Cafés and small coffee chains want a machine that serves when no barista is free. They need a table-top robot arm with a hand. It takes a paper cup from under the spout, carries it level, holds it out to the guest and tips out the dregs. It must meet the coffee machine squarely wherever the counter leaves room for its base. Guests stand beside it with no fence, so it has to notice a touch and stop. When the stop button cuts the supply, neither arm nor cup may drop.

We sell through dealers, who also fit other tools and do the repairs. A dealer must be able to change one joint's drive with hand tools. Wiring stays inside as far as the tool face. One person lifts the arm onto the counter. A separate control box supplies it.

We machine, cut sheet, paint and assemble in house, and have regular suppliers for castings, forgings, mouldings, extrusions, pressings, gears, heat treatment, plating and electronics.

| Target | Value |
|---|---|
| Volume | 1,500 a year |
| Payload at the tool face, hand extra | 5 kg |
| Reach from base axis, tool face down | 650 mm |
| Joint speed | 180°/s |
| Repeatability | ±0.1 mm |
| Mass with hand | 16 kg at most |
| Supply | 24 V, 500 W at most |
| Surroundings | 0 to 50 °C |
| Contact with people | ISO/TS 15066 |
| Table | five M5 on Ø110, 60° apart, sixth place free; base within Ø150 without plugs |
| Tool face | ISO 9409-1-50-4-M6 |
| Supply for tools | 24 V, 1.5 A |
| Cups, where held | 50 to 75 mm across |
| Grip | 25 N at least |

# The design

**How many joints, and how long**

The cup decides the number of joints. A four-joint arm keeps its tool upright and cannot tip out dregs. A five-joint arm can tip, but its hand always points along a line from the base, so it meets the coffee machine squarely only if its base stands in line with the spout. Six joints give any position and any direction.

J1 turns the shoulder on a fixed column. J2 sits 267 mm above the table, J3 is 289 mm from J2, and J5 is 351 mm from J3, with J4 turning the forearm between them. J6 stands 76 mm to the side of J5, and the tool face is 97 mm below it. With the tool face down, the reach is 289 + 351 + 76 = 716 mm. Stretched right out, the face is 764 mm from J2.

That stretched pose is the load case. The payload alone puts 5 × 9.81 × 0.764 = 37 N m on J2. With the arm's and the hand's own weight I estimate 77 N m there, 40 at J3 and 8.5 at J5.

**A drive in every joint**

Repeatability settles the reducer. Over 764 mm, 0.1 mm is 27 seconds of arc. A planetary head with 3 minutes of play would let the tool wander 0.67 mm. I take strain wave reducers at 100 to 1, which have practically no play. At 180°/s the motor then turns at 3,000 rpm.

One drive size throughout would suit the dealers' shelves, but it fails on weight. The main bought parts of a large drive weigh 1.19 kg and those of a small one 0.46 kg. Large drives at J5 and J6 would add 0.74 × 9.81 × (0.64 + 0.72) = 9.9 N m at J2, where only 4 N m are spare. So there are three sizes, each used twice:

| | J1, J2 | J3, J4 | J5, J6 |
|---|---|---|---|
| Reducer size | 25 | 17 | 14 |
| Motor × 100 × 65% | 1.25 → 81 N m | 0.7 → 45 N m | 0.25 → 16 N m |
| Rated, with the reducer's limit | 81 N m | 45 N m | 11 N m |
| Needed | 77 N m | 40 N m | 8.5 N m |
| Brake × 100 | 100 N m | 60 N m | 30 N m |

The brakes are spring-applied, so they close when the supply is cut, and each holds more than its joint's load. The output runs in one crossed roller bearing. The worst tilt is at J1: 2 × 77 / 0.050 = 3.1 kN on a bearing rated at 9 kN static.

Housings, end shields and output flanges are 6061, turned from tube or bar. A reducer wants its ring, cup and cam on one axis, so the pieces that carry these are round and centre them by pilots with 0.01 mm of play. Clamp rings are laser-cut stainless.

**Links that are also the skin**

The links must be light, smooth and hollow for the wires. Die casting could not release a core from a closed bend without splitting the link along a seam. Milling from solid needs the same seam. At 1,500 a year I choose investment castings in A356, age-hardened, with 2.5 mm walls and a neck at the ends that take a drive. Only seats, slots, holes and the wrist's end opening are machined.

In the upper arm's Ø84 column the bending is mild: 130 N m of peak torque over 13,000 mm³ is 10 MPa. Elsewhere in this link I estimate up to 118 MPa, still to be tested, and that is why the castings are hardened. Under endless repeats even hardened A356 bears only about 60 to 90 MPa, so a fatigue sum over the real moves is due, and a thicker wall there if it fails.

Each neck slides over its drive and is held by radial M3 screws, with a pin in a slot so that it goes on one way only. The upper arm's neck at J2 has nine screws: 130 / (9 × 0.043) = 336 N each, or 75 MPa in the thread's core. Two half rings of anodised 6061 cover the screws, all but the tool flange's, and come off sideways, so a dealer reaches the screws without dismantling the arm. At J5 the ring is only 11.5 mm wide and hides one row of screws. So the wrist bolts on from the end, through an opening closed by a silicone badge.

**Wires through six turning joints**

An outside hose would snag on cups and sleeves. Instead, a steel tube runs through the middle of every drive and turns with its output. The wires are held on the axis at both mouths, except at J5's outer end, where the tie sits beside it. Inside the tube they only twist. At J1 a full turn is spread over 145 mm, about 2,500° a metre. J6 is worst, at about 3,400° a metre.

Each drive carries its own board, and power and data go from board to board. At J1 to J5 the moving wires end in a plug, so one drive comes out with its neighbours left in place. At J1 and J2 the power stage loses about 4 W. An aluminium bar takes it to the end shield at about 4 K/W, a rise of 16 K.

**A hand that holds without power**

Sliding jaws would need long guides out in the coffee. I use two parallelogram fingers on 55 mm knuckles, which turn on plain pins and sleeves and open to 84 mm. A motor with a fine Acme screw pulls a brass crosshead, which swings both knuckles. With 265 N on the crosshead, the closed hand gives 132 × 14.1 / 54.4 = 34 N a pad, about 30 N after friction. The screw's lead angle is 2.6°, so it locks itself down to a friction of 0.045 and the cup stays held.

The pads move on an arc. Closing from fully open onto a 50 mm cup, they advance 9 mm, and the controller has to follow that.

**Building and mending it**

Each drive is built and wired on the bench. J1 goes into the column, the sockets' leads are screwed to it from below, and the foot closes the base. Then each link goes on with its harness inside, followed by the next drive. The half rings close round each joint as it is finished. The tool flange, badge and hand come last. To change a drive, a dealer opens its half rings, takes off the arm beyond it in one piece, draws the drive out of its link and unscrews its wires. At J1 the foot comes off first, at J5 the badge.

**Check against the brief**

- Volume: castings, turned parts and extrusions suit 1,500 a year. Not costed.
- Payload: not shown yet. Holding still with 5 kg at the tool face, J2 needs 77 of its 81 N m by estimate, which is too close. The load must be summed from the finished pieces, and J2 needs a stronger motor if it comes out above 81. Quick starts are to be tested. It does not hold between the pads: 5 × 9.81 × 0.268 = 13 N m exceeds J5's 11. There J5 limits it to about 3 kg.
- Reach: met, 716 mm.
- Speed: to be tested at 24 V under full load. Beside guests the cap under Contact keeps the arm slower, down to about 7°/s at full stretch. Whether that pace will do is still to be asked of the buyer.
- Repeatability: to be tested. There is no encoder on the outputs.
- Mass: met. I planned for 13.0 kg, and the pieces add up to about 13.8. One person can lift that, folded and held by its brakes.
- Supply: to be tested. J2 lifting at full stretch and speed takes 77 × 3.14 / 0.65 = 372 W before the motor's own losses. Its wires carry 14 × 24 = 336 W lastingly. J2, J3 and J5 together would take about 606 W. So the controller, which isn't in the model yet, must slow the whole move when it would draw more than 500 W, or more than 14 A through J2's wires on average over 10 s. Under the speed cap the same lift by J2 takes 77 × 0.125 / 0.65 = 15 W.
- 0 to 50 °C: to be tested, above all the motors' lasting torque inside warm shells.
- Contact: to be tested. Touch is sensed from motor current alone. At full stretch and speed the tool face moves at 0.764 × 3.14 = 2.4 m/s, far too fast beside a guest. So the controller must keep every point of arm, hand and cup to 0.12 m/s. ISO/TS 15066 counts half of the 12 kg or so that move, and the payload: 11 kg. Against a head of 4.4 kg that acts like 3.1 kg, and on a face, at 75 N/mm, the knock is 0.12 × √(3.1 × 75,000) = 58 N. The lowest force listed there is 65 N, for a face. But the standard wants contact with a face prevented wherever practicable, so the arm's place and moves on the counter must be planned for that. Serving takes longer: half a turn with the cup 0.5 m from the axis lasts 13 s. The sum leaves out pinching against the coffee machine and the pressure under edges, so measured contacts must prove the cap before release.
- Table: met, Ø126 foot with the connector block in the sixth place. The power socket reaches furthest, to a radius of 71 mm.
- Tool face: met, four M6 on Ø50, a Ø31.5 H7 recess and a 6 mm H7 pin hole.
- Supply for tools: met, 1.8 A.
- Cups: met, 0 to 84 mm.
- Grip: about 30 N by calculation, to be tested.
- No drop when the supply is cut: at rest, brakes and screw hold by calculation. From full speed at full stretch, J2's brake has only 100 − 77 = 23 N m left to slow the arm. The payload alone brings 0.5 × 5 × 2.4² = 14 J, and 14 / 23 = 0.6 rad, so the arm would drop by at least 30°. That fails the brief, so full speed stays barred until J2 has a stronger brake. At the capped 0.12 m/s the payload brings only 0.04 J, which the brake takes up in 0.1°. The arm's own mass adds to that, and all of it falls freely until the brake bites, so how far the arm runs on is to be tested before release.
- Wiring inside to the tool face: met. The hand's own cable loops outside.
- Changing a drive with hand tools: met, but cable ties must be renewed and the joint's zero set again.

There are other weak spots. The joints have no hard stops, so only the controller keeps the wires from over-twisting: it must stop J1, J4 and J6 a full turn either side of zero, even after a fault, or those joints need stops. The wires' life in twist is unproven and must be tested at J6's twist before release. The hand's case is open where the knuckles pass, so I claim no splash rating. Coffee can reach the gripper's board there, which needs a cover or coating that isn't in the model yet.

design.py (build123d, millimetres) builds the pieces and their assembly, and ends with product, the parts list, where each made piece names the folder of its shop programs. Its other words: bodies: what moves as one, the first standing still; joins: how the copies of a body hold; joints: a tree, each at 0 in the pose drawn; loops: pins that close a linkage; couples: gears, screws, belts and cables; order: each copy with the way it comes from, and how far; show: about six seconds of the product at work; stands: false if it is held, hung or bolted down; mounted: what a wall, door or bench holds; yearly: how many are made in a year; spec: the ratings, loads, sizes and flows of such a product; drives: what moves each axis; tools: tool points with their payload; harnesses: wires and cables with their ends, holds and runs, cut to length; tolerances: datums, sizes and fits that matter, by piece. Part 1 of 3:

FILE: design.py
import functools
import math
from types import SimpleNamespace

from build123d import *


# ---------------------------------------------------------------- axes
# Links are drawn in the zero pose: upper arm upright, forearm hanging in front of it, flange down.
SHOULDER_Z = 267
UPPER_ARM, UPPER_OFFSET = 284.5, 53.5
FOREARM, ELBOW_OFFSET = 342.5, 77.5
WRIST_OFFSET, WRIST_DROP = 76, 97
ELBOW_X, ELBOW_Z = UPPER_OFFSET, SHOULDER_Z + UPPER_ARM
WRIST_X, WRIST_Z = ELBOW_X + ELBOW_OFFSET, ELBOW_Z - FOREARM
TOOL_X, TOOL_Z = WRIST_X + WRIST_OFFSET, WRIST_Z - WRIST_DROP
POSE = (169, 14, -13, -17, -87, -90)
RANGES = ((-360, 360), (-117, 116), (-219, 10), (-360, 360), (-97, 180), (-360, 360))
AXES = (((0, 0, 0), (0, 0, 1)), ((0, 0, SHOULDER_Z), (0, 1, 0)), ((ELBOW_X, 0, ELBOW_Z), (0, 1, 0)),
        ((WRIST_X, 0, WRIST_Z), (0, 0, -1)), ((WRIST_X, 0, WRIST_Z), (0, 1, 0)), ((TOOL_X, 0, TOOL_Z), (0, 0, -1)))
LINK = [Location()]
for (point, way), angle in zip(AXES, POSE):
    LINK.append(LINK[-1] * Pos(point) * Location((0, 0, 0), way, angle) * Pos(point).inverse())

# ---------------------------------------------------------------- skins
# A row is a section from side A to side B: (y of A, s of A, y of B, s of B, half width, fullness of A, of B, turn).
# s runs along the link; fullness 1 is an ellipse. The rows are the control polygon of a fair surface.
WALL = 2.5
CRANK_R, CRANK_ANGLE, CRANK_END = 50, 54, 578  # the upper arm's forward bend, and s at J3
ELBOW_DROP = 82  # from J3 down to the elbow link's cross barrel
ELBOW_SPAN, ELBOW_SLANT = math.hypot(ELBOW_OFFSET, ELBOW_DROP), math.atan2(ELBOW_OFFSET, ELBOW_DROP)
NEAR, FAR = 42 - ELBOW_SPAN, -42 - ELBOW_SPAN
SHOULDER_ROWS = [
    (47, 155, -47, 155, 47), (47, 160, -47, 160, 47), (47, 168, -47, 172, 47), (45, 184, -48, 195, 47), (36, 202, -54, 222, 47),
    (22, 211, -61, 250, 48), (13, 215, -63, 278, 49, 1, 1.1), (9, 218, -50, 305, 49, 1, 1.1), (10, 220, -23, 314, 48),
    (13, 220, 1, 314, 47), (16, 220, 14, 314, 47), (20, 220, 20, 314, 47)]
UPPER_ARM_ROWS = [
    (62, 314, 62, 220, 47), (66, 314, 68, 220, 47), (71, 314, 82, 219, 47), (76, 314, 103, 223, 47), (80, 316, 115, 246, 47, 1, 1.3),
    (82, 318, 117, 285, 47, 1.3, 1.6), (83, 321, 117, 321, 47, 1.5, 1.6), (82, 323, 117, 357, 47, 1.3, 1.6), (80, 325, 115, 397, 47, 1, 1.3),
    (75, 327, 104, 418, 47), (67, 327, 82, 421, 47), (52, 327, 62, 421, 47), (28, 327, 50, 421, 47), (0, 327, 44, 421, 47),
    (-28, 330, 42, 423, 47, 1.1, 1), (-42, 352, 42, 426, 46, 1.15, 1), (-42, 388, 42, 430, 44), (-42, 425, 42, 440, 42),
    (-43, 455, 40, 456, 42), (-45, 482, 36, 474, 42), (-54, 510, 17, 503, 43), (-63, 540, -1, 527, 43), (-69, 570, -7, 534, 43, 1.2, 1),
    (-71, 602, -5, 536, 43, 1.3, 1), (-59, 619, -1, 536, 42, 1.05, 1), (-33, 620, 4, 536, 42), (-4, 620, 11, 536, 42), (16, 620, 18, 536, 42), (25, 620, 25, 536, 42)]
ELBOW_ROWS = [
    (65, NEAR, 65, FAR, 42), (69, NEAR, 71, FAR, 42), (73, NEAR, 83, FAR, 42), (78, NEAR, 100, FAR + 3, 42), (82, -68, 110, -133, 42, 1, 1.3),
    (85, -63, 112, -95, 42, 1.3, 1.6), (86, -57, 112, -57, 42, 1.5, 1.6), (85, -51, 112, -19, 42, 1.3, 1.6), (82, -46, 110, 19, 42, 1, 1.3),
    (76, -42, 99, 39, 42), (66, -42, 78, 42, 42), (54, -42, 60, 42, 42, 1, 1, 0.25), (38, -42, 51, 40, 42, 1, 1, 0.55), (14, -42, 46, 39, 42, 1, 1, 0.85),
    (-16, -42, 44, 39, 43, 1, 1, 1), (-37, -28, 43, 40, 43, 1, 1, 1), (-42, -2, 42, 41, 42, 1, 1, 1), (-42, 24, 42, 43, 42, 1, 1, 1),
    (-42, 38, 42, 45, 42, 1, 1, 1), (-42, 46.5, 42, 46.5, 42, 1, 1, 1)]
FOREARM_ROWS = [
    (42, 383, -42, 383, 42), (42, 376, -42, 376, 42), (42, 362, -42, 364, 42), (42, 349, -42, 352, 42), (39, 337, -45, 342, 42),
    (14, 333, -54, 332, 39), (-18, 327, -67, 320, 38), (-38, 306, -80, 303, 38, 1.2, 1.1), (-44, 285, -88, 281, 38, 1.3, 1.2),
    (-45, 266, -91, 255, 38, 1.3, 1.25), (-44, 254, -92, 225, 38, 1.15, 1.3), (-41, 248, -90, 192, 38, 1, 1.3), (-36, 246.5, -77, 173, 37.5, 1, 1.05),
    (-29, 246.5, -52, 171.5, 37.5), (-20, 246.5, -28, 171.5, 37.5), (-13, 246.5, -14, 171.5, 37.5), (-8, 246.5, -8, 171.5, 37.5)]
WRIST_ROWS = [
    (4, 37.5, 4, -37.5, 37.5), (7, 37.5, 9, -37.5, 37.5), (10, 38, 24, -37.5, 37.5), (12, 41, 44, -37.5, 37.5), (12, 45, 56, -36, 38, 1, 1.05),
    (10, 49, 58, -20, 38, 1, 1.6), (6, 53, 58, 10, 37, 1, 2.2), (0, 58, 55, 34, 34, 1, 1.8), (-7, 66, 42, 58, 30, 1, 1.3), (-12, 76, 28, 82, 26)]


def upright(y, s, across, turn):
    return Vector(across, y, s)


def cranked(y, s, across, turn):
    """The upper arm runs up, round the crank and straight on to J3."""
    bend = math.radians(CRANK_ANGLE)
    run = (UPPER_OFFSET - CRANK_R * (1 - math.cos(bend))) / math.sin(bend)
    start, end = ELBOW_Z - CRANK_R * math.sin(bend) - run * math.cos(bend), CRANK_END - run
    a = bend * min(max((s - start) / (end - start), 0), 1)
    on = max(s - end, 0) + min(s - start, 0)
    return Vector(CRANK_R - (CRANK_R - across) * math.cos(a) + on * math.sin(a), y, start + (CRANK_R - across) * math.sin(a) + on * math.cos(a))


def slanted(y, s, across, turn):
    """The elbow link runs on the slant to its cross barrel (s = 0), and turns straight down there."""
    a = ELBOW_SLANT * (1 - turn)
    return Vector(WRIST_X + s * math.sin(a) + across * math.cos(a), y, ELBOW_Z - ELBOW_DROP - s * math.cos(a) + across * math.sin(a))


def hanging(y, s, across, turn):
    return Vector(WRIST_X + across, y, s)


def level(y, s, across, turn):
    return Vector(WRIST_X + s, y, WRIST_Z + across)


def inset(rows, wall):
    """The rows of the room inside a link."""
    sides = [[Vector(*row[k:k + 2]) for row in rows] for k in (0, 2)]
    moved = []
    for side, other in zip(sides, sides[::-1]):
        legs = [(b - a).normalized() for a, b in zip(side, side[1:])]
        inward = Vector(0, 0, math.copysign(wall, legs[0].cross(other[0] - side[0]).Z))
        points = [p + inward.cross(a + b) / (1 + a.dot(b)) for p, a, b in zip(side, [legs[0], *legs], [*legs, legs[-1]])]
        moved.append(points)
    return [(a.X, a.Y, b.X, b.Y, row[4] - wall, *row[5:]) for a, b, row in zip(*moved, rows)]


def skin(rows, chart):
    """A smooth solid along the rows: four conics round each section, a cubic spline along the link."""
    net = []
    for ya, sa, yb, sb, half, full_a, full_b, turn in ((*row, *(1, 1, 0)[len(row) - 5:]) for row in rows):
        ring = []
        for u, v in ((1, 0), (1, 1), (0, 1), (-1, 1), (-1, 0), (-1, -1), (0, -1), (1, -1), (1, 0)):
            weight = (full_a if u > 0 else full_b) / math.sqrt(2) if u and v else 1
            ring.append((*(chart((ya + yb + (ya - yb) * u) / 2, (sa + sb + (sa - sb) * u) / 2, half * v, turn) * weight), weight))
        net.append(ring)
    mix = lambda rings, shares: [[sum(w * p[i] for w, p in zip(shares, points)) / sum(shares) for i in range(4)] for points in zip(*rings)]
    net = [mix(net[:2], (2, -1)), *net, mix(net[-2:], (-1, 2))]
    spans = [[mix(net[k:k + 4], shares) for shares in ((1, 4, 1, 0), (0, 2, 1, 0), (0, 1, 2, 0), (0, 1, 4, 1))] for k in range(len(rows) - 1)]
    places = lambda ring, q: [Vector(*p[:3]) / p[3] for p in ring[q:q + 3]]
    weights = lambda ring, q: [p[3] for p in ring[q:q + 3]]
    faces = [Face.make_bezier_surface([places(r, q) for r in span], [weights(r, q) for r in span]) for span in spans for q in (0, 2, 4, 6)]
    faces += [Face(Wire([Edge.make_bezier(*places(r, q), weights=weights(r, q)) for q in (0, 2, 4, 6)])) for r in (spans[0][0], spans[-1][-1])]
    return Solid(Shell(faces))


def blend(a, b, size, stations=32):
    """The fillet round the seam where two skins cross, in two halves."""
    shells, sections = (a.shell(), b.shell()), []
    seam = Wire([e for e in (a + b).edges() if all(shell.distance_to(e @ 0.5) < 0.001 for shell in shells)])
    for p in (seam @ (k / stations) for k in range(stations)):
        normals = [min(shell.faces(), key=lambda f: f.distance_to(p)).normal_at(p) for shell in shells]
        toes = [shell.closest_points(p + (m - n * m.dot(n)).normalized() * size)[0] - n * 0.3 for shell, n, m in zip(shells, normals, normals[::-1])]
        root = p + (p - (toes[0] + toes[1]) / 2).normalized() * 5
        sections.append(Wire([Edge.make_bezier(toes[0], p, toes[1]), Edge.make_line(toes[1], root), Edge.make_line(root, toes[0])]))
    return [Solid.make_loft((2 * sections)[k:k + stations // 2 + 1]) for k in (0, stations // 2)]


# ---------------------------------------------------------------- features
UP, DOWN = (Align.CENTER, Align.CENTER, Align.MIN), (Align.CENTER, Align.CENTER, Align.MAX)
FLIP = Rot(180, 0, 0)
PITCH = {1.6: 0.35, 2.5: 0.45, 3: 0.5, 4: 0.7, 5: 0.8, 6: 1}
CLEAR = {1.6: 1.8, 2.5: 2.9, 3: 3.4, 4: 4.5, 5: 5.5, 6: 6.6}
CAP_HEAD = {1.6: (3, 1.5), 2.5: (4.5, 2), 3: (5.5, 2.5), 4: (7, 3), 5: (8.5, 4), 6: (10, 5)}  # ISO 4762, class 12.9: head, key
SUNK_HEAD = {3: (6.72, 2), 4: (8.96, 2.5)}  # ISO 10642: head, key
SUNK = 0.2  # countersunk heads lie this far under the face
PILOT, SLIP, BOND, EASY = 0.01, 0.03, 0.05, 0.08  # play: where the reducer's mesh is centred, at other pilots, round a bonded motor ring or magnet, and in a neck
TIGHT = 0.02  # off the hole, for a bought pin that is pressed in
BEARING_GRIP, BEARING_BOND = 0.01, 0.02  # on the shaft under a pressed ring; round a ring in retaining compound
KEY_PLAY = 0.05  # round a pin that clocks a link


def chamfered(profile):
    """Corners (diameter, z, chamfer) of a turned section as points (radius, z)."""
    corners, points = [Vector(p[0] / 2, p[1]) for p in profile], []
    for k, (p, here) in enumerate(zip(profile, corners)):
        ways = [(corners[j % len(corners)] - here).normalized() * p[2] for j in (k - 1, k + 1)] if len(p) > 2 else [Vector()]
        points += [((here + way).X, (here + way).Y) for way in ways]
    return points


def half_section(profile):
    with BuildSketch(Plane.XZ) as sketch:
        with BuildLine():
            Polyline(chamfered(profile), close=True)
        make_face()
    return sketch.sketch


def ring_profile(bore, d, z0, z1, edge=0.0):
    return [(*corner, edge) if edge else corner for corner in ((bore, z1), (d, z1), (d, z0), (bore, z0))]


def circle_of(count, pcd, z=0.0, start=0.0):
    return [Rot(0, 0, start + 360 * k / count) * Pos(pcd / 2, 0, z) for k in range(count)]


def flipped(places):
    return [place * FLIP for place in places]


def radial(s, d, z, but=()):
    """Places round a cylinder that look outward, between the axial screws; none at the key."""
    angles = (s.clock + 360 * k // s.radials for k in range(s.radials))
    return [outward(angle, d, z) for angle in angles if angle not in (s.key_angle, *but)]


def outward(angle, d, z):
    return Rot(0, 0, angle) * Pos(d / 2, 0, z) * Rot(0, 90, 0)


def tapped(places, d, depth):
    """Blind threads; the drill goes two pitches further."""
    with Locations(*places):
        Cylinder(d / 2, depth, align=DOWN, mode=Mode.SUBTRACT)
        Cylinder((d - PITCH[d]) / 2, depth + 2 * PITCH[d], align=DOWN, mode=Mode.SUBTRACT)


def drilled(places, d, depth):
    with Locations(*places):
        Cylinder(d / 2, depth, align=DOWN, mode=Mode.SUBTRACT)


def countersunk(places, d, depth):
    mouth = SUNK_HEAD[d][0] / 2 + SUNK
    drilled(places, CLEAR[d], depth)
    with Locations(*(place * Pos(0, 0, 0.5) for place in places)):
        Cone(1, mouth + 0.5, mouth - 0.5, align=DOWN, mode=Mode.SUBTRACT)


# ---------------------------------------------------------------- standard parts
@functools.cache
def make_cap_screw(d, length):
    head, key = CAP_HEAD[d]
    with BuildPart() as screw:
        revolve(half_section([(0, d), (head, d, d / 12), (head, 0), (d, 0), (d, -length, d / 8), (0, -length)]), Axis.Z)
        with BuildSketch(Plane.XY.offset(d)):
            RegularPolygon(key / 2, 6, major_radius=False)
        extrude(amount=-0.55 * d, mode=Mode.SUBTRACT)
    return screw.part


@functools.cache
def make_sunk_screw(d, length):
    head, key = SUNK_HEAD[d]
    with BuildPart() as screw:
        revolve(half_section([(0, 0), (head, 0), (d, (d - head) / 2), (d, -length, d / 10), (0, -length)]), Axis.Z)
        with BuildSketch():
            RegularPolygon(key / 2, 6, major_radius=False)
        extrude(amount=-0.44 * d, mode=Mode.SUBTRACT)
    return screw.part


@functools.cache
def make_set_screw(d, length):
    with BuildPart() as screw:
        revolve(half_section([(0, 0), (d, 0), (d, -length, d / 8), (0, -length)]), Axis.Z)
        with BuildSketch():
            RegularPolygon(d / 4, 6, major_radius=False)
        extrude(amount=-0.6 * d, mode=Mode.SUBTRACT)
    return screw.part


@functools.cache
def make_roll_pin(d, length):
    """ISO 8752, as it sits; free, it is 0.3 to 0.6 larger than its hole."""
    with BuildPart() as pin:
        revolve(half_section([(0.6 * d, length), (d + TIGHT, length, d / 8), (d + TIGHT, 0, d / 8), (0.6 * d, 0)]), Axis.Z)
        Box(d / 8, d, length, align=(Align.CENTER, Align.MIN, Align.MIN), mode=Mode.SUBTRACT)  # the slot lies in the line of the load
    return pin.part


@functools.cache
def make_ring(bore, d, width):
    """A magnet ring, a spacer, with no bore a dowel pin; also a wave spring pressed flat"""
    with BuildPart() as ring:
        revolve(half_section(ring_profile(bore, d, 0, width, 0.2 if width > 2 else 0)), Axis.Z)
    return ring.part


@functools.cache
def make_bearing_ring(size, outer):
    bore, d, width = size
    seat, race = d if outer else bore, round(bore + 0.32 * (d - bore), 1) + 0.1 * outer
    with BuildPart() as ring:
        revolve(half_section([(seat, 0, 0.2), (seat, width, 0.2), (race, width, 0.2), (race, 0.7 * width), (race + 0.4 * width, width / 2), (race, 0.3 * width), (race, 0, 0.2)]), Axis.Z)
    return ring.part


@functools.cache
def make_o_ring(bore, cord):
    with BuildPart() as ring:
        Torus((bore + cord) / 2, cord / 2)
    return ring.part


STUD = 6


@functools.cache
def make_standoff(d, length):
    with BuildPart() as standoff:
        with BuildSketch():
            RegularPolygon((d + 2.5) / 2, 6, major_radius=False)
        extrude(amount=length)
        Cylinder(d / 2, STUD, align=DOWN)
        drilled([Pos(0, 0, length)], d, min(length - 1, STUD + 1))
    return standoff.part


# ---------------------------------------------------------------- joint modules
# z runs along the axis toward the output, from the gear housing's front face.
RATIO = 100
SEAM, COLLAR, BAND_FRONT = 0.5, 2, 11  # gap between the housing and what turns on it, the housing's stop collar, the band's front edge
FLANGE_FRONT, PILOT_TOP = 10.5, 2
SEAT_SCREW_Z, FLANGE_SCREW_Z, RADIAL_THREAD, HEAD_ROOM = -20, 5.5, 6.5, 6
# A pin in a slot clocks each neck. At a joint's zero its two slots are in line, and a 4 mm gauge key drops into both; J5 and J6 are zeroed on the tool flange.
KEY, KEY_DEPTH, SEAT_KEY_Z, FLANGE_KEY_Z, KEY_TURN = (4, 8), 5.5, -17, 7, 150
FACE_KEY, FACE_KEY_DEPTH, TOOL_KEY_PCD = (3, 8), 5, 62  # the pins in the output faces of J5 and J6
CUP_BOSS, CUP_PILOT, FRONT_WALL, SPIGOT = 3, 1, 7, 4.5
SNOUT_D, SNOUT_WALL, RING_PILOT, RING_BOLT, SPLINE_PILOT, STEP = 72, 5, 65, 12, 67, 2  # where the output bearing stands on a snout
SEAL_CORD, SEAL_GROOVE, SEAL_DEPTH, SEAL_AT = 1, 1.3, 0.8, 1.5
FRONT_BEARING, REAR_BEARING, TUBE_BEARING, LIP_SEAL = (25, 37, 7), (15, 24, 5), (10, 15, 4), (10, 14, 3)  # 6805, 6802 and 6700, sealed
SHAFT_BORE, CAM_BORE, CAM_SPIGOT, CAM_PCD, CAM_WEB, CAM_THREAD, SHAFT_FLATS = 11, 13, 1.5, 19.5, 4, 5, 13.6
TUBE_D, TUBE_BORE, TUBE_STOP, LINER_BORE, LINER_LIP, SLIT = 10, 9, 1, 8.4, 1, 0.3
SHIELD, SHIELD_SPIGOT, SHIELD_HOLE, SHIELD_THREAD, WAVE_SPRING = 3, 1.5, 2.7, 6, 0.5
BRAKE_W, BRAKE_BORE, BRAKE_PCD, BRAKE_FOOT, BRAKE_HUB, BRAKE_HUB_D, STANDOFF = 10, 24, 44, 4, 7, 19, 10
MAGNET, MAGNET_AT, SENSOR_R = (17, 28, 4), 14.2, 14.9  # the ring stands off the brake's steel, and the sensor just outside the ring, in a field of 48 to 53 mT
MAGNET_HUB_D, MAGNET_HUB_GAP, SET_SCREW, SET_SCREW_AT = 23, 0.5, (2.5, 4), 12  # the magnet's hub stands clear of the brake's
BOARD_D, BOARD_BORE, BOARD_T, BOARD_HOLE, WIRE_HOLE, BOARD_NOTCH = 60, 12, 1.6, 2.7, 2.15, 7
BRAKE_SCREW_ANGLE, STANDOFF_ANGLE, SHIELD_SCREW_ANGLE, BRAKE_LEAD_ANGLE = 30, 60, 90, 150
GROMMET_HOLE, GROMMET_BORE, GROMMET_D, GROMMET_T = 6, 4.5, 9, 1.5  # round the motor's leads
TERMINALS, ONWARD_PADS = ((1, 22.5), (1, -22.5)), ((7, 14), (8.8, -13.2))  # +24 V and 0 V on the drive board
BUS_PLUGS, BRAKE_PLUG = ((-1.4, 10.6), (-1.4, -10.3)), (-15, -19.1)
PHASE_PADS = [(25.5, y) for y in (-6, 0, 6)]
TERMINAL, TERMINAL_PIN, TERMINAL_HOLE, LUG_T, TERMINAL_SCREW = (7, 7, 3), 1.13, 1.85, 0.8, 3.8
# At 15 A the bridge loses 4 W. Vias under its transistors, a pad and a bar take them to the end shield, at 4 K/W in all.
FET_X, HEAT_Y, HEAT_PAD, HEAT_BAR_T, HEAT_FOOT, HEAT_SEAT = 19.4, 26, (6, 35, 0.7), 6, (23.5, 30), 16
ANCHOR_W, ANCHOR_H, ANCHOR_FOOT, ANCHOR_TIE = 5, 3.6, 1, 5.3
SPACER, BRIDGE_T, BRIDGE_W, BRIDGE_X, FINGER_X, FINGER_H = 1.5, 1.5, 3, 13.5, 2.5, 8  # the tie bridge, and its finger beside the tube's mouth
BRIDGE_THREAD = 4.2  # in the output flange, for the second bridge or at J6 the wire clamp
PIN_CAP, PIN_ROOM = 1, 0.3  # the roll pins are hollow, so they end in blind holes that keep the grease in: wall and gap over their ends


def module(**sizes):
    s = SimpleNamespace(**{"face": 0, "hub": 0.7, "neck_end": -COLLAR, "screw_z": SEAT_SCREW_Z, "ring_pcd": sizes["pcd"]} | sizes)
    s.key_angle = s.clock + KEY_TURN
    s.web += s.face
    s.cup_z = s.face - s.bearing_w - s.hub
    s.clamp_z = s.cup_z - CUP_BOSS - s.clamp
    s.pin_z = s.web - PIN_CAP - PIN_ROOM - s.pin[1]
    s.spline_z = s.cup_z - s.cup
    s.motor_z = s.spline_z - s.spline_w
    s.cam_z = s.motor_z + 0.3
    s.tube_bearing_z = s.cam_z - CAM_SPIGOT - TUBE_BEARING[2]
    s.lip_seal_z = s.tube_bearing_z - 0.5 - LIP_SEAL[2]
    s.winding_z = s.motor_z - FRONT_WALL - 1
    s.stack_z = s.winding_z - (s.stator_w - s.stack) / 2
    s.shield_z = s.winding_z - s.stator_w - 1 - SHIELD_SPIGOT
    s.brake_z = s.shield_z - SHIELD
    s.rear_bearing_z = s.brake_z + 1 + WAVE_SPRING
    s.magnet_z = s.brake_z - MAGNET_AT
    s.board_z = s.brake_z - BRAKE_W - STANDOFF
    s.tube_z = s.face + PILOT_TOP - TUBE_STOP
    s.tube = math.ceil(s.tube_z - s.board_z)
    s.liner = s.tube + s.web - s.tube_z
    s.seal_bore = SPLINE_PILOT if s.face else s.spline_d - 2 * SEAL_CORD
    s.shield_pcd = (s.barrel + 0.6 + s.stator_d) / 2
    return s


# rated: within both the reducer's largest average torque (108, 51, 11 N m) and the motor's lasting torque through it at 65%; peak: within the reducer's
# repeated peak (157, 70, 28 N m); amps: in each phase at rated torque. Reducers (hollow cam, pilots, holes), roller bearings and slim brakes are built to order.
# The large reducer fills its neck: its ring is clamped between the housings, and its output bearing stands on a snout inside the flange, ending at face.
LARGE = module(name="Large", frame=25, series="cup", neck=91, body=86, barrel=79.4, radials=12, clock=15, neck_end=-9.5, screw_z=-15.5,
               face=18, hub=4.2, bearing_d=68, bearing_w=12, race=50, ring_pcd=60, pilot=42, static_kn=9,
               spline_d=85, spline_w=10, pcd=75, bolts=12, bolt=30, bolt_z=-4.5, pitch_d=63.5, cup=21.8, boss=40, boss_pcd=30, boss_bolts=8, boss_bolt=5,
               web=8, boss_bolt_length=35, clamp=5, pin=(4, 32), pin_pcd=32, pin_gaps=(0, 3, 5), bridge_spacer=15,
               stator_d=70, stack=18, stator_w=28, gap_d=51, rotor_bore=40, lead_r=28, gauge=16, amps=15, cooled=True, brake_d=56,
               motor_nm=1.25, brake_nm=1.0, gear_nm=67, rated=81, peak=130, grams=(125, 84, 126, 161, 110, 112, 145, 205, 125))
MEDIUM = module(name="Medium", frame=17, series="high-torque cup", neck=76, body=70, barrel=69.4, radials=6, clock=15, bearing_d=62, bearing_w=10, race=42, pilot=28, static_kn=7.5,
                spline_d=60, spline_w=6.5, pcd=54, bolts=12, bolt=40, bolt_z=-4.5, pitch_d=43.2, cup=21.4, boss=27.2, boss_pcd=19, boss_bolts=6, boss_bolt=5,
                web=9, boss_bolt_length=30, clamp=5, pin=(3, 26), pin_pcd=22, pin_gaps=(0, 2, 3), bridge_spacer=20,
                stator_d=60, stack=14, stator_w=23, gap_d=43, rotor_bore=33, lead_r=24.5, gauge=18, amps=8.3, cooled=False, brake_d=52,
                motor_nm=0.7, brake_nm=0.6, gear_nm=31, rated=45, peak=70, grams=(70, 32, 45, 95, 80, 69, 110, 100, 105))
SMALL = module(name="Small", frame=14, series="cup", neck=67, body=61, barrel=60.4, radials=6, clock=45, bearing_d=55, bearing_w=10, race=33, pilot=24, static_kn=6,
               spline_d=50, spline_w=6, pcd=44, bolts=6, bolt=35, bolt_z=-5.5, pitch_d=35.6, cup=18.5, boss=23, boss_pcd=17, boss_bolts=6, boss_bolt=3,
               web=5.5, boss_bolt_length=25, clamp=4, pin=(3, 24), pin_pcd=17.5, pin_gaps=(0, 2, 3),
               stator_d=50, stack=8, stator_w=16, gap_d=35, rotor_bore=26, lead_r=19.5, gauge=22, amps=2.3, cooled=False, brake_d=50,
               motor_nm=0.25, brake_nm=0.3, gear_nm=7.8, rated=11, peak=28, grams=(42, 19, 27, 40, 43, 33, 100, 68, 85))


def pin_places(s, z):
    """Three roll pins in drilled holes (H12) share the output torque with the screws, and clock what they join: they stand unevenly.
    They give by what the holes stray, so the pilots alone centre the pieces."""
    places = circle_of(s.boss_bolts, s.pin_pcd, z, 180 / s.boss_bolts)
    return [places[k] for k in s.pin_gaps]


def pin_seats(s):
    """Places, diameter and depth of the blind holes in an output flange."""
    mouth = s.face + PILOT_TOP
    return flipped(pin_places(s, mouth)), s.pin[0], s.web - PIN_CAP - mouth


def key_place(s, z):
    return outward(s.key_angle, s.body, z)


def heat_screws(z):
    return [Pos(FET_X, y, z) for y in (HEAT_Y, -HEAT_Y)]


def wire_hold_screws(s, front):
    """On an output flange's outermost face."""
    if s is SMALL:
        return circle_of(2, 2 * TOOL_POST_X, front, s.clock)
    return circle_of(3, BRAKE_PCD, max(s.web, front), STANDOFF_ANGLE + 180)[::2]


def gear_housing_profile(s):
    collar, seat = s.neck - 0.4, s.face - s.bearing_w
    if s.face:
        rear, rim, groove = s.spline_z - STEP, seat + STEP - 0.2, SPLINE_PILOT + 2 * SEAL_GROOVE
        return [(RING_PILOT, rim, 0.3), (SNOUT_D, rim, 0.3), (SNOUT_D, 0), (s.body, 0, 0.3), (s.body, s.neck_end + COLLAR), (collar, s.neck_end + COLLAR), (collar, s.neck_end),
                (s.body - EASY, s.neck_end), (s.body - EASY, rear, 0.6), (groove, rear), (groove, rear + SEAL_DEPTH), (SPLINE_PILOT, rear + SEAL_DEPTH),
                (SPLINE_PILOT, seat - SNOUT_WALL), (s.race + 2, seat - SNOUT_WALL), (s.race + 2, seat), (RING_PILOT, seat)]
    rear = s.motor_z - SPIGOT + 0.5
    return [(s.bearing_d, 0, 0.4), (collar, 0, 0.3), (collar, s.neck_end), (s.body - EASY, s.neck_end), (s.body - EASY, rear, 0.6), (s.spline_d, rear, 0.8),
            (s.spline_d, s.spline_z), (round(s.pitch_d + 2), s.spline_z), (round(s.pitch_d + 2), seat), (s.bearing_d, seat)]


@functools.cache
def make_gear_housing(frame):
    s = SIZES[frame]
    with BuildPart() as housing:
        revolve(half_section(gear_housing_profile(s)), Axis.Z)
        drilled(circle_of(s.bolts, s.pcd), CLEAR[3], -s.motor_z)
        tapped(radial(s, s.body, s.screw_z), 3, RADIAL_THREAD)
        drilled([key_place(s, SEAT_KEY_Z)], KEY[0] - TIGHT, KEY_DEPTH)
        if s.face:
            drilled(circle_of(s.bolts, s.pcd, s.face), HEAD_ROOM, s.face - s.bolt_z)
            drilled(circle_of(s.bolts, s.ring_pcd, s.face - s.bearing_w, s.clock), 3, SNOUT_WALL)
    return housing.part


BOLT_FLANGE, BOLT_THREAD = 10, 7.5


def motor_housing_profile(s):
    shoulder, floor, lip = s.motor_z - SPIGOT, s.motor_z - FRONT_WALL, s.motor_z - 1
    seat, spigot = FRONT_BEARING[1] + BEARING_BOND, s.spline_d - PILOT
    front = [(spigot, s.motor_z, 0.4), (spigot, shoulder), (s.barrel, shoulder, 0.3)]
    if s.face:  # the flange bears in the neck too, and gives it the motor's heat
        top, groove = s.motor_z + STEP, SPLINE_PILOT + 2 * SEAL_GROOVE
        front = [(SPLINE_PILOT, s.motor_z), (SPLINE_PILOT, top - SEAL_DEPTH), (groove, top - SEAL_DEPTH), (groove, top),
                 (s.body - EASY, top, 0.3), (s.body - EASY, top - BOLT_FLANGE, 0.6), (s.barrel, top - BOLT_FLANGE)]
    return [(round(seat - 4), s.motor_z), *front, (s.barrel, s.shield_z, 0.3), (s.stator_d, s.shield_z, 0.4),
            (s.stator_d, s.stack_z), (s.stator_d - 2, s.stack_z), (s.stator_d - 2, floor), (seat, floor, 0.4), (seat, lip), (round(seat - 4), lip)]


@functools.cache
def make_motor_housing(frame):
    s = SIZES[frame]
    with BuildPart() as housing:
        revolve(half_section(motor_housing_profile(s)), Axis.Z)
        if s.face:
            tapped(circle_of(s.bolts, s.pcd, s.motor_z + STEP), 3, BOLT_THREAD)
        else:
            groove = ring_profile(s.spline_d - 2 * SEAL_DEPTH, s.body, s.motor_z - SEAL_AT - SEAL_GROOVE, s.motor_z - SEAL_AT)
            revolve(half_section(groove), Axis.Z, mode=Mode.SUBTRACT)
            drilled(circle_of(s.bolts, s.pcd, s.motor_z), 3, FRONT_WALL)
        tapped(flipped(circle_of(3, s.shield_pcd, s.shield_z, SHIELD_SCREW_ANGLE)), 2.5, SHIELD_THREAD)
    return housing.part


def end_shield_profile(s):
    seat, inside, boss, lip = REAR_BEARING[1] + PILOT, s.shield_z + SHIELD_SPIGOT, s.brake_z + 6, s.brake_z + 1
    return [(seat, boss, 0.4), (round(seat + 5), boss, 0.3), (round(seat + 5), inside), (s.stator_d - PILOT, inside, 0.3), (s.stator_d - PILOT, s.shield_z), (s.barrel, s.shield_z),
            (s.barrel, s.brake_z, 0.4), (round(seat - 4), s.brake_z), (round(seat - 4), lip), (seat, lip)]


def grommet_seats(s):
    return [Pos(s.lead_r, 0, s.shield_z + SHIELD_SPIGOT), Pos(s.lead_r, 0, s.brake_z) * FLIP]


@functools.cache
def make_lead_grommet():
    with BuildPart() as grommet:
        revolve(half_section(ring_profile(GROMMET_BORE, GROMMET_D, 0, 3 * GROMMET_T, 0.3)), Axis.Z)
        revolve(half_section(ring_profile(GROMMET_HOLE, GROMMET_D, GROMMET_T, 2 * GROMMET_T)), Axis.Z, mode=Mode.SUBTRACT)
    return grommet.part


@functools.cache
def make_end_shield(frame):
    s = SIZES[frame]
    with BuildPart() as shield:
        revolve(half_section(end_shield_profile(s)), Axis.Z)
        drilled(circle_of(3, s.shield_pcd, s.shield_z, SHIELD_SCREW_ANGLE), SHIELD_HOLE, SHIELD)
        drilled(flipped(circle_of(3, BRAKE_PCD, s.brake_z, BRAKE_SCREW_ANGLE)), 2.5, SHIELD + SHIELD_SPIGOT)
        drilled(grommet_seats(s), GROMMET_HOLE, 2 * GROMMET_T)
        drilled(grommet_seats(s), GROMMET_D + 0.5, GROMMET_T)
        if s.cooled:
            drilled(flipped(heat_screws(s.brake_z)), 2.5, SHIELD + SHIELD_SPIGOT)
    return shield.part


def rotor_shaft_profile(s):
    nose, front, rear = s.cam_z, s.stack_z + 2, s.stack_z - s.stack - 2
    shoulder, end = s.rear_bearing_z + REAR_BEARING[2], s.magnet_z - MAGNET[2]
    collar = [(28, s.winding_z - 1), (s.rotor_bore + 2, s.winding_z - 1)] if s.rotor_bore > 26 else []
    journal = FRONT_BEARING[0] + BEARING_GRIP
    return [(SHAFT_BORE, s.lip_seal_z), (LIP_SEAL[1], s.lip_seal_z), (LIP_SEAL[1], s.tube_bearing_z), (TUBE_BEARING[1], s.tube_bearing_z), (TUBE_BEARING[1], nose, 0.3),
            (journal, nose, 0.4), (journal, s.winding_z),
            (28, s.winding_z), *collar, (s.rotor_bore + 2, front), (s.rotor_bore - BOND, front), (s.rotor_bore - BOND, rear, 0.5), (17.5, rear), (17.5, shoulder),
            (REAR_BEARING[0] - PILOT, shoulder), (REAR_BEARING[0] - PILOT, end, 0.5), (SHAFT_BORE, end)]


@functools.cache
def make_rotor_shaft(frame):
    s = SIZES[frame]
    with BuildPart() as shaft:
        revolve(half_section(rotor_shaft_profile(s)), Axis.Z)
        tapped(circle_of(4, CAM_PCD, s.cam_z), 2.5, CAM_THREAD)
        with Locations(*circle_of(2, SHAFT_FLATS + 4, s.brake_z)):  # two flats drive the brake's disc and the magnet's hub
            Box(4, 20, 20, align=DOWN, mode=Mode.SUBTRACT)
    return shaft.part


MAGNET_END, MAGNET_HUB_FRONT, MAGNET_HUB_BORE = -MAGNET_AT - MAGNET[2], -BRAKE_HUB - MAGNET_HUB_GAP, REAR_BEARING[0] + BEARING_BOND  # from the end shield
MAGNET_HUB_PROFILE = [(MAGNET_HUB_BORE, MAGNET_HUB_FRONT, 0.3), (MAGNET_HUB_D, MAGNET_HUB_FRONT, 0.3), (MAGNET_HUB_D, -MAGNET_AT),
                      (MAGNET[0] - BOND, -MAGNET_AT), (MAGNET[0] - BOND, MAGNET_END, 0.3), (MAGNET_HUB_BORE, MAGNET_END)]


def set_screw_places(d):
    return [outward(angle, d, -SET_SCREW_AT) for angle in (0, 180)]


@functools.cache
def make_magnet_hub():
    with BuildPart() as hub:  # flush with the shaft's end, with a set screw on each flat
        revolve(half_section(MAGNET_HUB_PROFILE), Axis.Z)
        drilled(set_screw_places(MAGNET_HUB_D), SET_SCREW[0], MAGNET_HUB_D / 2)
    return hub.part


@functools.cache
def make_lip_seal():
    bore, d, width = LIP_SEAL
    with BuildPart() as seal:  # the lip faces the grease
        revolve(half_section([(bore + 0.6, 0), (d, 0, 0.3), (d, width), (d - 1.4, width), (d - 1.4, 0.8), (bore + 1.6, 0.8), (bore + 0.9, width - 0.3), (bore, width - 0.3), (bore, width - 0.8)]), Axis.Z)
    return seal.part


TOOL_BORE, TOOL_BORE_DEPTH = 70, 11
HUB_D, HUB_FRONT, HUB_PCD, HUB_BOLTS = 38, 9, 29, 6
HUB_KEY, TOOL_KEY = Pos(HUB_PCD / 2 + 1, 0, HUB_FRONT), circle_of(1, TOOL_KEY_PCD, SEAM + TOOL_BORE_DEPTH, SMALL.key_angle)[0]


def output_profile(s, d, front):
    well = s.boss_pcd + CAP_HEAD[s.boss_bolt][0] + 1
    rim = [(d - EASY, front, 0.6), (d - EASY, SEAM, 0.3)]
    middle = [(s.pilot, s.face + SEAM, 0.3), (s.pilot, s.face + PILOT_TOP), (TUBE_BORE, s.face + PILOT_TOP), (TUBE_BORE, s.web)]
    if s.face:  # a cup over the snout and the bearing
        ledge = s.face - s.bearing_w + STEP + 1
        return [(d - 7, s.web, 1), (d - 7, front), *rim, (SNOUT_D + 1, SEAM, 0.3), (SNOUT_D + 1, ledge), (s.bearing_d + 1, ledge), (s.bearing_d + 1, s.face + SEAM), *middle]
    return [(well, front, 0.3), *rim, *middle, (well, s.web)]


@functools.cache
def make_output_flange(frame, d, front):
    s = SIZES[frame]
    with BuildPart() as flange:
        revolve(half_section(output_profile(s, d, front)), Axis.Z)
        drilled(circle_of(s.boss_bolts, s.boss_pcd, s.web), CLEAR[s.boss_bolt], s.web)
        drilled(*pin_seats(s))
        tapped(wire_hold_screws(s, front), 2.5, BRIDGE_THREAD)
        tapped(radial(s, d, FLANGE_SCREW_Z), 3, RADIAL_THREAD + bool(s.face))
        if s is SMALL:
            drilled([TOOL_KEY], FACE_KEY[0] - TIGHT, FACE_KEY_DEPTH)
        else:
            drilled([key_place(s, FLANGE_KEY_Z)], KEY[0] - TIGHT, KEY[1] if s.face else KEY_DEPTH)
    return flange.part


@functools.cache
def make_wrist_hub():
    with BuildPart() as hub:
        revolve(half_section(output_profile(SMALL, HUB_D, HUB_FRONT)), Axis.Z)
        drilled(circle_of(SMALL.boss_bolts, SMALL.boss_pcd, SMALL.web), CLEAR[3], SMALL.web)
        drilled(*pin_seats(SMALL))
        drilled(circle_of(HUB_BOLTS, HUB_PCD, HUB_FRONT, 30), 3, HUB_FRONT)
        drilled([HUB_KEY], FACE_KEY[0] - TIGHT, FACE_KEY_DEPTH)
    return hub.part


@functools.cache
def make_clamp_ring(frame):
    s = SIZES[frame]
    with BuildPart() as ring:
        Cylinder(s.boss / 2, s.clamp, align=UP)
        Hole(SHAFT_BORE / 2)
        drilled(circle_of(s.boss_bolts, s.boss_pcd, s.clamp), s.boss_bolt, s.clamp)
        drilled(pin_places(s, s.clamp), s.pin[0], s.clamp)
    return ring.part


def tube_profile(s):
    return [(TUBE_BORE, 0), (TUBE_D, 0, 0.3), (TUBE_D, -s.tube, 0.3), (TUBE_BORE, -s.tube)]


@functools.cache
def make_cable_tube(frame):
    with BuildPart() as tube:
        revolve(half_section(tube_profile(SIZES[frame])), Axis.Z)
    return tube.part


@functools.cache
def make_tube_liner(frame):
    end = -SIZES[frame].liner
    with BuildPart() as liner:  # its flared ends keep the wires off the tube's edges
        revolve(half_section([(LINER_BORE, LINER_LIP, 0.5), (TUBE_D, LINER_LIP), (TUBE_D, 0), (TUBE_BORE, 0), (TUBE_BORE, end), (TUBE_D, end),
                              (TUBE_D - 0.4, end - LINER_LIP), (LINER_BORE, end - LINER_LIP, 0.4)]), Axis.Z)
        Box(TUBE_D, SLIT, -3 * end, align=(Align.MIN, Align.CENTER, Align.CENTER), mode=Mode.SUBTRACT)
    return liner.part


BOARD_SCREWS = circle_of(3, BRAKE_PCD, BOARD_T, STANDOFF_ANGLE)  # the middle one holds the tie anchor, the others the tie bridge
TERMINAL_PINS = GridLocations(TERMINAL[0] - TERMINAL_PIN, TERMINAL[1] - TERMINAL_PIN, 2, 2).locations


@functools.cache
def make_drive_board():
    with BuildPart() as board:
        Cylinder(BOARD_D / 2, BOARD_T, align=UP)
        Hole(BOARD_BORE / 2)
        drilled(BOARD_SCREWS, BOARD_HOLE, BOARD_T)
        drilled([Pos(*spot, BOARD_T) for spot in TERMINALS], 3.2, BOARD_T)
        drilled([Pos(*spot, BOARD_T) * pin for spot in TERMINALS for pin in TERMINAL_PINS], TERMINAL_HOLE, BOARD_T)
        drilled([Pos(*spot, BOARD_T) for spot in (*PHASE_PADS, *ONWARD_PADS)], WIRE_HOLE, BOARD_T)
        drilled(circle_of(1, BOARD_D, BOARD_T, -BRAKE_LEAD_ANGLE), BOARD_NOTCH, BOARD_T)  # way for the brake's lead
    return board.part


@functools.cache
def make_power_terminal():
    with BuildPart() as terminal:
        Box(*TERMINAL, align=UP)
        Hole(1.5)
        with Locations(*TERMINAL_PINS):
            Box(TERMINAL_PIN, TERMINAL_PIN, BOARD_T + 0.9, align=DOWN)
    return terminal.part


@functools.cache
def make_terminal_screw():
    with BuildPart() as screw:  # plain washer, spring washer and head in one
        revolve(half_section([(0, 3.6), (5.6, 3.6, 0.9), (5.6, 0.5), (6, 0.5), (6, 0), (3, 0), (3, -TERMINAL_SCREW, 0.3), (0, -TERMINAL_SCREW)]), Axis.Z)
        with BuildSketch(Plane.XY.offset(3.6)):
            RegularPolygon(1, 6, major_radius=False)
        extrude(amount=-1.4, mode=Mode.SUBTRACT)
    return screw.part


HEAT_BAR_H = BRAKE_W + STANDOFF - HEAT_PAD[2]
HEAT_BAR_HOLES = [Pos(x, HEAT_SEAT, HEAT_BAR_T / 2) * Rot(-90, 0, 0) for x in (HEAT_Y, -HEAT_Y)]


def heat_bar_outline():
    """It stands on the end shield in heat sink paste, astride the brake."""
    (inner, outer), arch = HEAT_FOOT, BRAKE_W + 1
    with BuildSketch() as outline:
        Polygon((0, arch), (inner, arch), (inner, 0), (outer, 0), (outer, HEAT_SEAT), (inner, HEAT_SEAT), (HEAT_PAD[1] / 2, HEAT_BAR_H), (0, HEAT_BAR_H), align=None)
        mirror(about=Plane.YZ)
    return outline.sketch


@functools.cache
def make_heat_bar():
    with BuildPart() as bar:
        extrude(heat_bar_outline(), HEAT_BAR_T)
        drilled(HEAT_BAR_HOLES, CLEAR[2.5], HEAT_SEAT)
    return bar.part


@functools.cache
def make_thermal_pad():
    with BuildPart() as pad:  # as squeezed between the bar and the board
        Box(*HEAT_PAD, align=UP)
    return pad.part


@functools.cache
def make_tie_anchor():
    with BuildPart() as anchor:
        with BuildSketch():
            SlotCenterPoint((ANCHOR_TIE / 2, 0), (0, 0), ANCHOR_W)
            Circle(BOARD_HOLE / 2, mode=Mode.SUBTRACT)
        extrude(amount=ANCHOR_FOOT)
        with Locations((ANCHOR_TIE, 0)):
            Box(ANCHOR_W, ANCHOR_W, ANCHOR_H, align=UP)
        with Locations((ANCHOR_TIE, 0, ANCHOR_FOOT)):
            Box(2.8, ANCHOR_W, 1.4, align=UP, mode=Mode.SUBTRACT)
    return anchor.part


FINGER_ROOT = FINGER_X + 2 * BRIDGE_T  # where the bend begins; its inside radius is the sheet's thickness


def tie_bridge_outline():
    """The flat part, from screw to screw."""
    with BuildSketch() as outline:
        with Locations((BRIDGE_X, 0)):
            Rectangle(BRIDGE_W, 2 * BOARD_SCREWS[0].position.Y)
        with Locations((FINGER_ROOT, 0)):
            Rectangle(BRIDGE_X - FINGER_ROOT, BRIDGE_W, align=(Align.MIN, Align.CENTER))
        for x, y, _ in (tuple(screw.position) for screw in BOARD_SCREWS[::2]):
            with Locations((BRIDGE_X + BRIDGE_W / 2, y)):
                RectangleRounded(7, 6, 2, align=(Align.MAX, Align.CENTER))
            with Locations((x, y)):
                Circle(BOARD_HOLE / 2, mode=Mode.SUBTRACT)
    return outline.sketch


def tie_finger_outline():
    """From the end of the bend along x; its head keeps the tie on."""
    length = FINGER_H - 2 * BRIDGE_T
    with BuildSketch() as outline:
        Rectangle(length, BRIDGE_W, align=(Align.MIN, Align.CENTER))
        with Locations((length, 0)):
            RectangleRounded(1.5, BRIDGE_W + 2, 0.5, align=(Align.MAX, Align.CENTER))
    return outline.sketch


@functools.cache
def make_tie_bridge():
    with BuildPart() as bridge:
        extrude(tie_bridge_outline(), BRIDGE_T)
        revolve(bridge.faces().sort_by(Axis.X)[0], Axis((FINGER_ROOT, 0, 2 * BRIDGE_T), (0, 1, 0)), 90)
        extrude(Plane((FINGER_X, 0, 2 * BRIDGE_T), x_dir=(0, 0, 1), z_dir=(1, 0, 0)) * tie_finger_outline(), BRIDGE_T)
    return bridge.part


@functools.cache
def make_circular_spline(frame):
    s = SIZES[frame]
    with BuildPart() as spline:  # 202 fine teeth, drawn as a smooth face
        if s.face:
            revolve(half_section(ring_profile(s.pitch_d + 0.1, SPLINE_PILOT - PILOT, s.motor_z + 0.1, s.spline_z + 1, 0.3)), Axis.Z)
            revolve(half_section(ring_profile(s.pitch_d + 1, s.spline_d, s.motor_z + STEP, s.spline_z - STEP, 0.5)), Axis.Z)
        else:
            revolve(half_section(ring_profile(s.pitch_d + 0.1, s.spline_d - PILOT, s.motor_z, s.spline_z, 0.5)), Axis.Z)
        drilled(circle_of(s.bolts, s.pcd, s.spline_z), 3.5, s.spline_w)
    return spline.part


@functools.cache
def make_flexspline(frame):
    s = SIZES[frame]
    d, z, floor = s.pitch_d - 0.3, s.cup_z, s.cup_z - CUP_PILOT - 0.5
    with BuildPart() as cup:  # 200 fine teeth, drawn as a smooth face
        revolve(half_section([(SHAFT_BORE, z), (s.boss, z), (s.boss, floor), (d - 0.6, floor, 1.6), (d - 0.6, s.spline_z + 0.6), (d, s.spline_z), (d, s.cam_z),
                              (d - 1.8, s.cam_z), (d - 1.8, floor - 0.6, 1.3), (s.boss, floor - 0.6), (s.boss, z - CUP_BOSS), (SHAFT_BORE, z - CUP_BOSS)]), Axis.Z)
        drilled(circle_of(s.boss_bolts, s.boss_pcd, z), s.boss_bolt + 0.5, CUP_BOSS)
        drilled(pin_places(s, z), s.pin[0], CUP_BOSS)
    return cup.part


@functools.cache
def make_wave_generator(frame):
    s = SIZES[frame]
    d, rear, well, spigot = s.pitch_d - 2.3, s.cam_z, CAM_PCD + 5, TUBE_BEARING[1] - PILOT
    with BuildPart() as cam:  # hollow cam in its thin ball bearing; the oval of a few tenths is left out
        revolve(half_section([(well, s.spline_z), (d - 6, s.spline_z), (d - 6, s.spline_z - 1), (d - 2, s.spline_z - 1), (d - 2, s.spline_z), (d, s.spline_z, 0.4), (d, rear, 0.4),
                              (spigot, rear), (spigot, rear - CAM_SPIGOT, 0.2), (CAM_BORE, rear - CAM_SPIGOT), (CAM_BORE, rear + CAM_WEB), (well, rear + CAM_WEB)]), Axis.Z)
        drilled(circle_of(4, CAM_PCD, s.spline_z), CLEAR[2.5], s.spline_w)
    return cam.part


def ring_screws(s, z):
    return circle_of(s.bolts, s.ring_pcd, s.face + z, s.clock if s.face else 0)


@functools.cache
def make_roller_outer_ring(frame):
    s = SIZES[frame]
    rear, middle = s.face - s.bearing_w, s.face - s.bearing_w / 2
    with BuildPart() as ring:
        revolve(half_section(ring_profile(s.race, s.bearing_d - PILOT, rear, s.face, 0.5)), Axis.Z)
        if s.face:
            revolve(half_section(ring_profile(RING_PILOT - PILOT, s.bearing_d, rear, rear + STEP)), Axis.Z, mode=Mode.SUBTRACT)
        drilled(ring_screws(s, 0), CLEAR[3], s.bearing_w)
        drilled(ring_screws(s, 0), HEAD_ROOM, -s.bolt_z)
        revolve(half_section([(s.race - 1, middle + 2), (s.race + 3, middle), (s.race - 1, middle - 2)]), Axis.Z, mode=Mode.SUBTRACT)  # raceway
    return ring.part


@functools.cache
def make_roller_inner_ring(frame):
    s = SIZES[frame]
    d, top, middle, rear, rim = s.race - 0.1, s.face + PILOT_TOP, s.face - s.bearing_w / 2, s.face - s.bearing_w, s.cup_z - CUP_PILOT
    with BuildPart() as ring:
        revolve(half_section([(TUBE_BORE, top), (s.pilot - SLIP, top, 0.5), (s.pilot - SLIP, s.face), (d, s.face), (d, middle + 1.5), (d + 3, middle), (d, middle - 1.5),
                              (d, rear), (s.boss + 3, rear), (s.boss + 3, rim), (s.boss + PILOT, rim, 0.3), (s.boss + PILOT, s.cup_z),
                              (TUBE_D + SLIP, s.cup_z, 0.3), (TUBE_D + SLIP, s.tube_z), (TUBE_BORE, s.tube_z)]), Axis.Z)
        drilled(circle_of(s.boss_bolts, s.boss_pcd, top), CLEAR[s.boss_bolt], top - s.cup_z)
        drilled(pin_places(s, top), s.pin[0], top - s.cup_z)
    return ring.part


SLOTS, POLES, AIR_GAP = 18, 20, 0.6

def stator_slots(s, z):
    with BuildSketch(Plane.XY.offset(z)) as slots:
        with PolarLocations((s.gap_d + s.stator_d) / 4 - 0.3, SLOTS):
            Rectangle((s.stator_d - s.gap_d) / 2 - 4, s.gap_d / 12)
    return slots.sketch


@functools.cache
def make_stator_stack(frame):
    s = SIZES[frame]
    with BuildPart() as stack:
        revolve(half_section(ring_profile(s.gap_d, s.stator_d - BOND, s.stack_z - s.stack, s.stack_z, 0.3)), Axis.Z)
        extrude(stator_slots(s, s.stack_z), -s.stack, mode=Mode.SUBTRACT)
    return stack.part


@functools.cache
def make_stator_windings(frame):
    s = SIZES[frame]
    with BuildPart() as windings:
        extrude(stator_slots(s, s.stack_z + 1), -s.stack - 2)
        for z0, z1 in ((s.stack_z, s.winding_z), (s.winding_z - s.stator_w, s.stack_z - s.stack)):
            revolve(half_section(ring_profile(s.gap_d + 2.6, s.stator_d - 3.6, z0, z1, 0.8)), Axis.Z)
    return windings.part


@functools.cache
def make_rotor(frame):
    s = SIZES[frame]
    d = s.gap_d - 2 * AIR_GAP
    with BuildPart() as rotor:
        revolve(half_section(ring_profile(s.rotor_bore, d, s.stack_z - s.stack - 2, s.stack_z + 2, 0.3)), Axis.Z)
        with Locations(*circle_of(POLES, d, s.stack_z + 2)):  # gaps between the magnets
            Box(3, 0.5, s.stack + 4, align=DOWN, mode=Mode.SUBTRACT)
    return rotor.part


BRAKE_DISC = 32


@functools.cache
def make_brake_body(frame):
    s = SIZES[frame]
    with BuildPart() as body:  # pressure plate, armature, springs and coil in one
        revolve(half_section([(20, 0), (s.brake_d, 0), (s.brake_d, -BRAKE_W, 0.4), (BRAKE_BORE, -BRAKE_W), (BRAKE_BORE, -3.6), (BRAKE_DISC + 1, -3.6), (BRAKE_DISC + 1, -1.4), (20, -1.4)]), Axis.Z)
        drilled(circle_of(3, BRAKE_PCD, 0, BRAKE_SCREW_ANGLE), CLEAR[2.5], BRAKE_W)
        drilled(circle_of(3, BRAKE_PCD, -BRAKE_FOOT, BRAKE_SCREW_ANGLE), 4.8, BRAKE_W)
        drilled(flipped(circle_of(3, BRAKE_PCD, -BRAKE_W, STANDOFF_ANGLE)), 2.5, STUD + 1)
        with Locations((27.5, 0)):  # way for the motor's leads
            Box(20, 15, BRAKE_W, align=DOWN, mode=Mode.SUBTRACT)
    return body.part


@functools.cache
def make_brake_disc():
    bore = REAR_BEARING[0] + 2 * SLIP
    with BuildPart() as disc:  # the hub and the lining that floats on it in one
        revolve(half_section([(0, -0.5), (bore, -0.5), (bore, 1 + WAVE_SPRING), (17.5, 1 + WAVE_SPRING), (17.5, -1.5), (BRAKE_DISC, -1.5), (BRAKE_DISC, -3.5),
                              (BRAKE_HUB_D, -3.5), (BRAKE_HUB_D, -BRAKE_HUB), (0, -BRAKE_HUB)]), Axis.Z)
        with BuildSketch():
            Circle(bore / 2)
            Rectangle(SHAFT_FLATS + 2 * SLIP, 20, mode=Mode.INTERSECT)
        extrude(amount=-BRAKE_W, mode=Mode.SUBTRACT)
    return disc.part


SIZES = {s.frame: s for s in (LARGE, MEDIUM, SMALL)}


# ---------------------------------------------------------------- joints and their bands
def joint(size, skin_d, edge, way, leads, band, front=BAND_FRONT):
    """edge: where the band ends toward the next link, front ahead of the module's zero; leads: the side of the motor's leads."""
    place = Plane(Vector(edge) - Vector(way) * front, x_dir=leads, z_dir=way).location
    return SimpleNamespace(size=size, skin=skin_d, place=place, front=front, rear=front - band)


TOOL_LENGTH = 31
JOINTS = [joint(LARGE, 94, (0, 0, SHOULDER_ROWS[0][1]), (0, 0, 1), (-1, 0, 0), 42),
          joint(LARGE, 94, (0, UPPER_ARM_ROWS[0][0], SHOULDER_Z), (0, 1, 0), (0, 0, 1), 42),
          joint(MEDIUM, 84, (ELBOW_X, ELBOW_ROWS[0][0], ELBOW_Z), (0, 1, 0), (5, 0, 8), 40),
          joint(MEDIUM, 84, (WRIST_X, 0, FOREARM_ROWS[0][1]), (0, 0, -1), (0, -1, 0), 40),
          joint(SMALL, 75, (WRIST_X, WRIST_ROWS[0][0], WRIST_Z), (0, 1, 0), (0, 0, -1), 12, SEAT_SCREW_Z + 6),
          joint(SMALL, 78, (TOOL_X, 0, TOOL_Z + TOOL_LENGTH), (0, 0, -1), (1, -1, 0), 32, SEAM)]
BAND_GAP, BAND_SPLIT = 0.5, 0.4  # to the cast faces of the link that turns; the pinch gap
BAND_SCREW, BAND_SEAT, BAND_SCREW_IN, BAND_HEAD, BAND_THREAD = 1.6, 3, 1.8, 3.6, 3.5


def band_profile(j):
    """The band grips the neck behind it, and is relieved over the neck that turns; a large one clears both, and grips the housing between them."""
    s, front = j.size, j.front - BAND_GAP
    clear, grip = s.neck + 2 * BAND_GAP, s.body if s.face else s.neck
    ahead = [(grip, -1), (clear, -1), (clear, front)] if front > SEAM else [(grip, front)]
    waist = s.neck_end + COLLAR + BAND_GAP
    behind = [(s.neck + BAND_GAP, j.rear, 0.3), (s.neck + BAND_GAP, waist), (grip, waist)] if s.face else [(grip, j.rear, 0.4)]
    return [(j.skin, front, 0.3), (j.skin, j.rear, 0.3), *behind, *ahead]


def band_screw_place(j, y):
    return Pos(j.skin / 2 - BAND_SCREW_IN, y, j.rear + min(j.front - j.rear - 6, 27) - 12 * (j.front == SEAM)) * Rot(-90, 0, 0)


@functools.cache
def make_band_half(k):
    j = JOINTS[k]
    with BuildPart() as band:
        revolve(half_section(band_profile(j)), Axis.Z)
        split(bisect_by=Plane.XZ.offset(-BAND_SPLIT / 2), keep=Keep.BOTTOM)
        drilled([band_screw_place(j, BAND_SEAT)], CLEAR[BAND_SCREW], BAND_SEAT)
        drilled([band_screw_place(j, BAND_SEAT) * FLIP], BAND_HEAD, 20)
        tapped([Rot(0, 0, 180) * band_screw_place(j, -BAND_SPLIT / 2)], BAND_SCREW, BAND_THREAD)
    return band.part


# ---------------------------------------------------------------- links
LIP = 3  # the ring that ties a neck to its shell


def seat_profile(j, stock=0.0, outside=0.0):
    """The neck that holds a module"""
    bore, neck, end, edge = j.size.body - 2 * stock, j.size.neck + 2 * outside, stock + j.size.neck_end, () if stock else (0.4,)
    return [(bore, end, *edge), (neck, end), (neck, j.rear), (j.skin - 2, j.rear), (j.skin - 2, j.rear - LIP), (bore, j.rear - LIP)]


def socket_profile(j, stock=0.0):
    """The neck that goes over an output flange"""
    bore, neck, end, edge = j.size.body - 2 * stock, j.size.neck, SEAM - stock, () if stock else (0.4,)
    return [(bore, end, *edge), (neck, end), (neck, j.front), (j.skin - 2, j.front), (j.skin - 2, j.front + LIP), (j.size.body - 6, j.front + LIP),
            (j.size.body - 6, FLANGE_FRONT - stock), (bore, FLANGE_FRONT - stock)]


def seat_screws(j):
    """The shoulder's own column stands under one of the places at J2."""
    return radial(j.size, j.size.neck, j.size.screw_z, (195,) if j is JOINTS[1] else ())


def flange_screws(j):
    """The upper arm's cross barrel stands over two of the places at J2."""
    return radial(j.size, j.size.neck, FLANGE_SCREW_Z, (15, 345) if j is JOINTS[1] else ())


def slot_floor(key_z):
    return key_z + math.copysign(KEY[0] / 2 + 0.3, key_z)


def key_slot(j, key_z):
    """From a neck's end to just past its pin"""
    with Locations(j.place * key_place(j.size, slot_floor(key_z) / 2)):
        Box(abs(slot_floor(key_z)), KEY[0] + KEY_PLAY, KEY[1], mode=Mode.SUBTRACT)


SHELLS = {1: (SHOULDER_ROWS, upright), 2: (UPPER_ARM_ROWS, cranked), 3: (ELBOW_ROWS, slanted), 4: (FOREARM_ROWS, hanging)}


@functools.cache
def make_link(k):
    """Shoulder, upper arm, elbow or forearm: one hollow shell with a neck at each end."""
    (rows, chart), near, far = SHELLS[k], JOINTS[k - 1], JOINTS[k]
    with BuildPart() as link:
        add(skin(rows, chart))
        add(skin(inset(rows, WALL), chart), mode=Mode.SUBTRACT)
        for j, profile, screws, key_z in ((near, socket_profile, flange_screws, FLANGE_KEY_Z), (far, seat_profile, seat_screws, SEAT_KEY_Z)):
            revolve(j.place * half_section(profile(j)), Axis(j.place))
            countersunk([j.place * p for p in screws(j)], 3, 4)
            key_slot(j, key_z)
    return link.part


CAN_D, CAN_TOP, CAN_EDGE, CAN_WAIST, CAN_BLEND = 75, 247, 16, 200, 8
WEB, WEB_PILOT, WEB_BORE = 4, 2, 22  # the web that is bolted to J5
WEB_ANCHOR = circle_of(1, HUB_PCD, HUB_FRONT + WEB, 120)[0]  # J5's wires are tied here
BADGE_D, BADGE_BORE, BADGE_SEAT, BADGE_LIP, BADGE_TOP = 40, 36, 34, 3, 39  # along the J5 module's z
BADGE_EDGE = 0.4  # the chamfer round the badge's opening


def can(wall):
    """The housing of J6, or with wall the room inside it."""
    j = JOINTS[5]
    foot = j.place.position.Z - j.rear
    with BuildPart() as body:
        with BuildSketch(Plane.XZ) as section:
            Polygon((0, foot), (j.skin / 2 - wall, foot), (CAN_D / 2 - wall, CAN_WAIST), (CAN_D / 2 - wall, CAN_TOP - wall), (0, CAN_TOP - wall), align=None)
            fillet(section.vertices().group_by(Axis.Y)[-1].sort_by(Axis.X)[-1], CAN_EDGE - wall)
        revolve(axis=Axis.Z)
    return Pos(TOOL_X, 0) * body.part
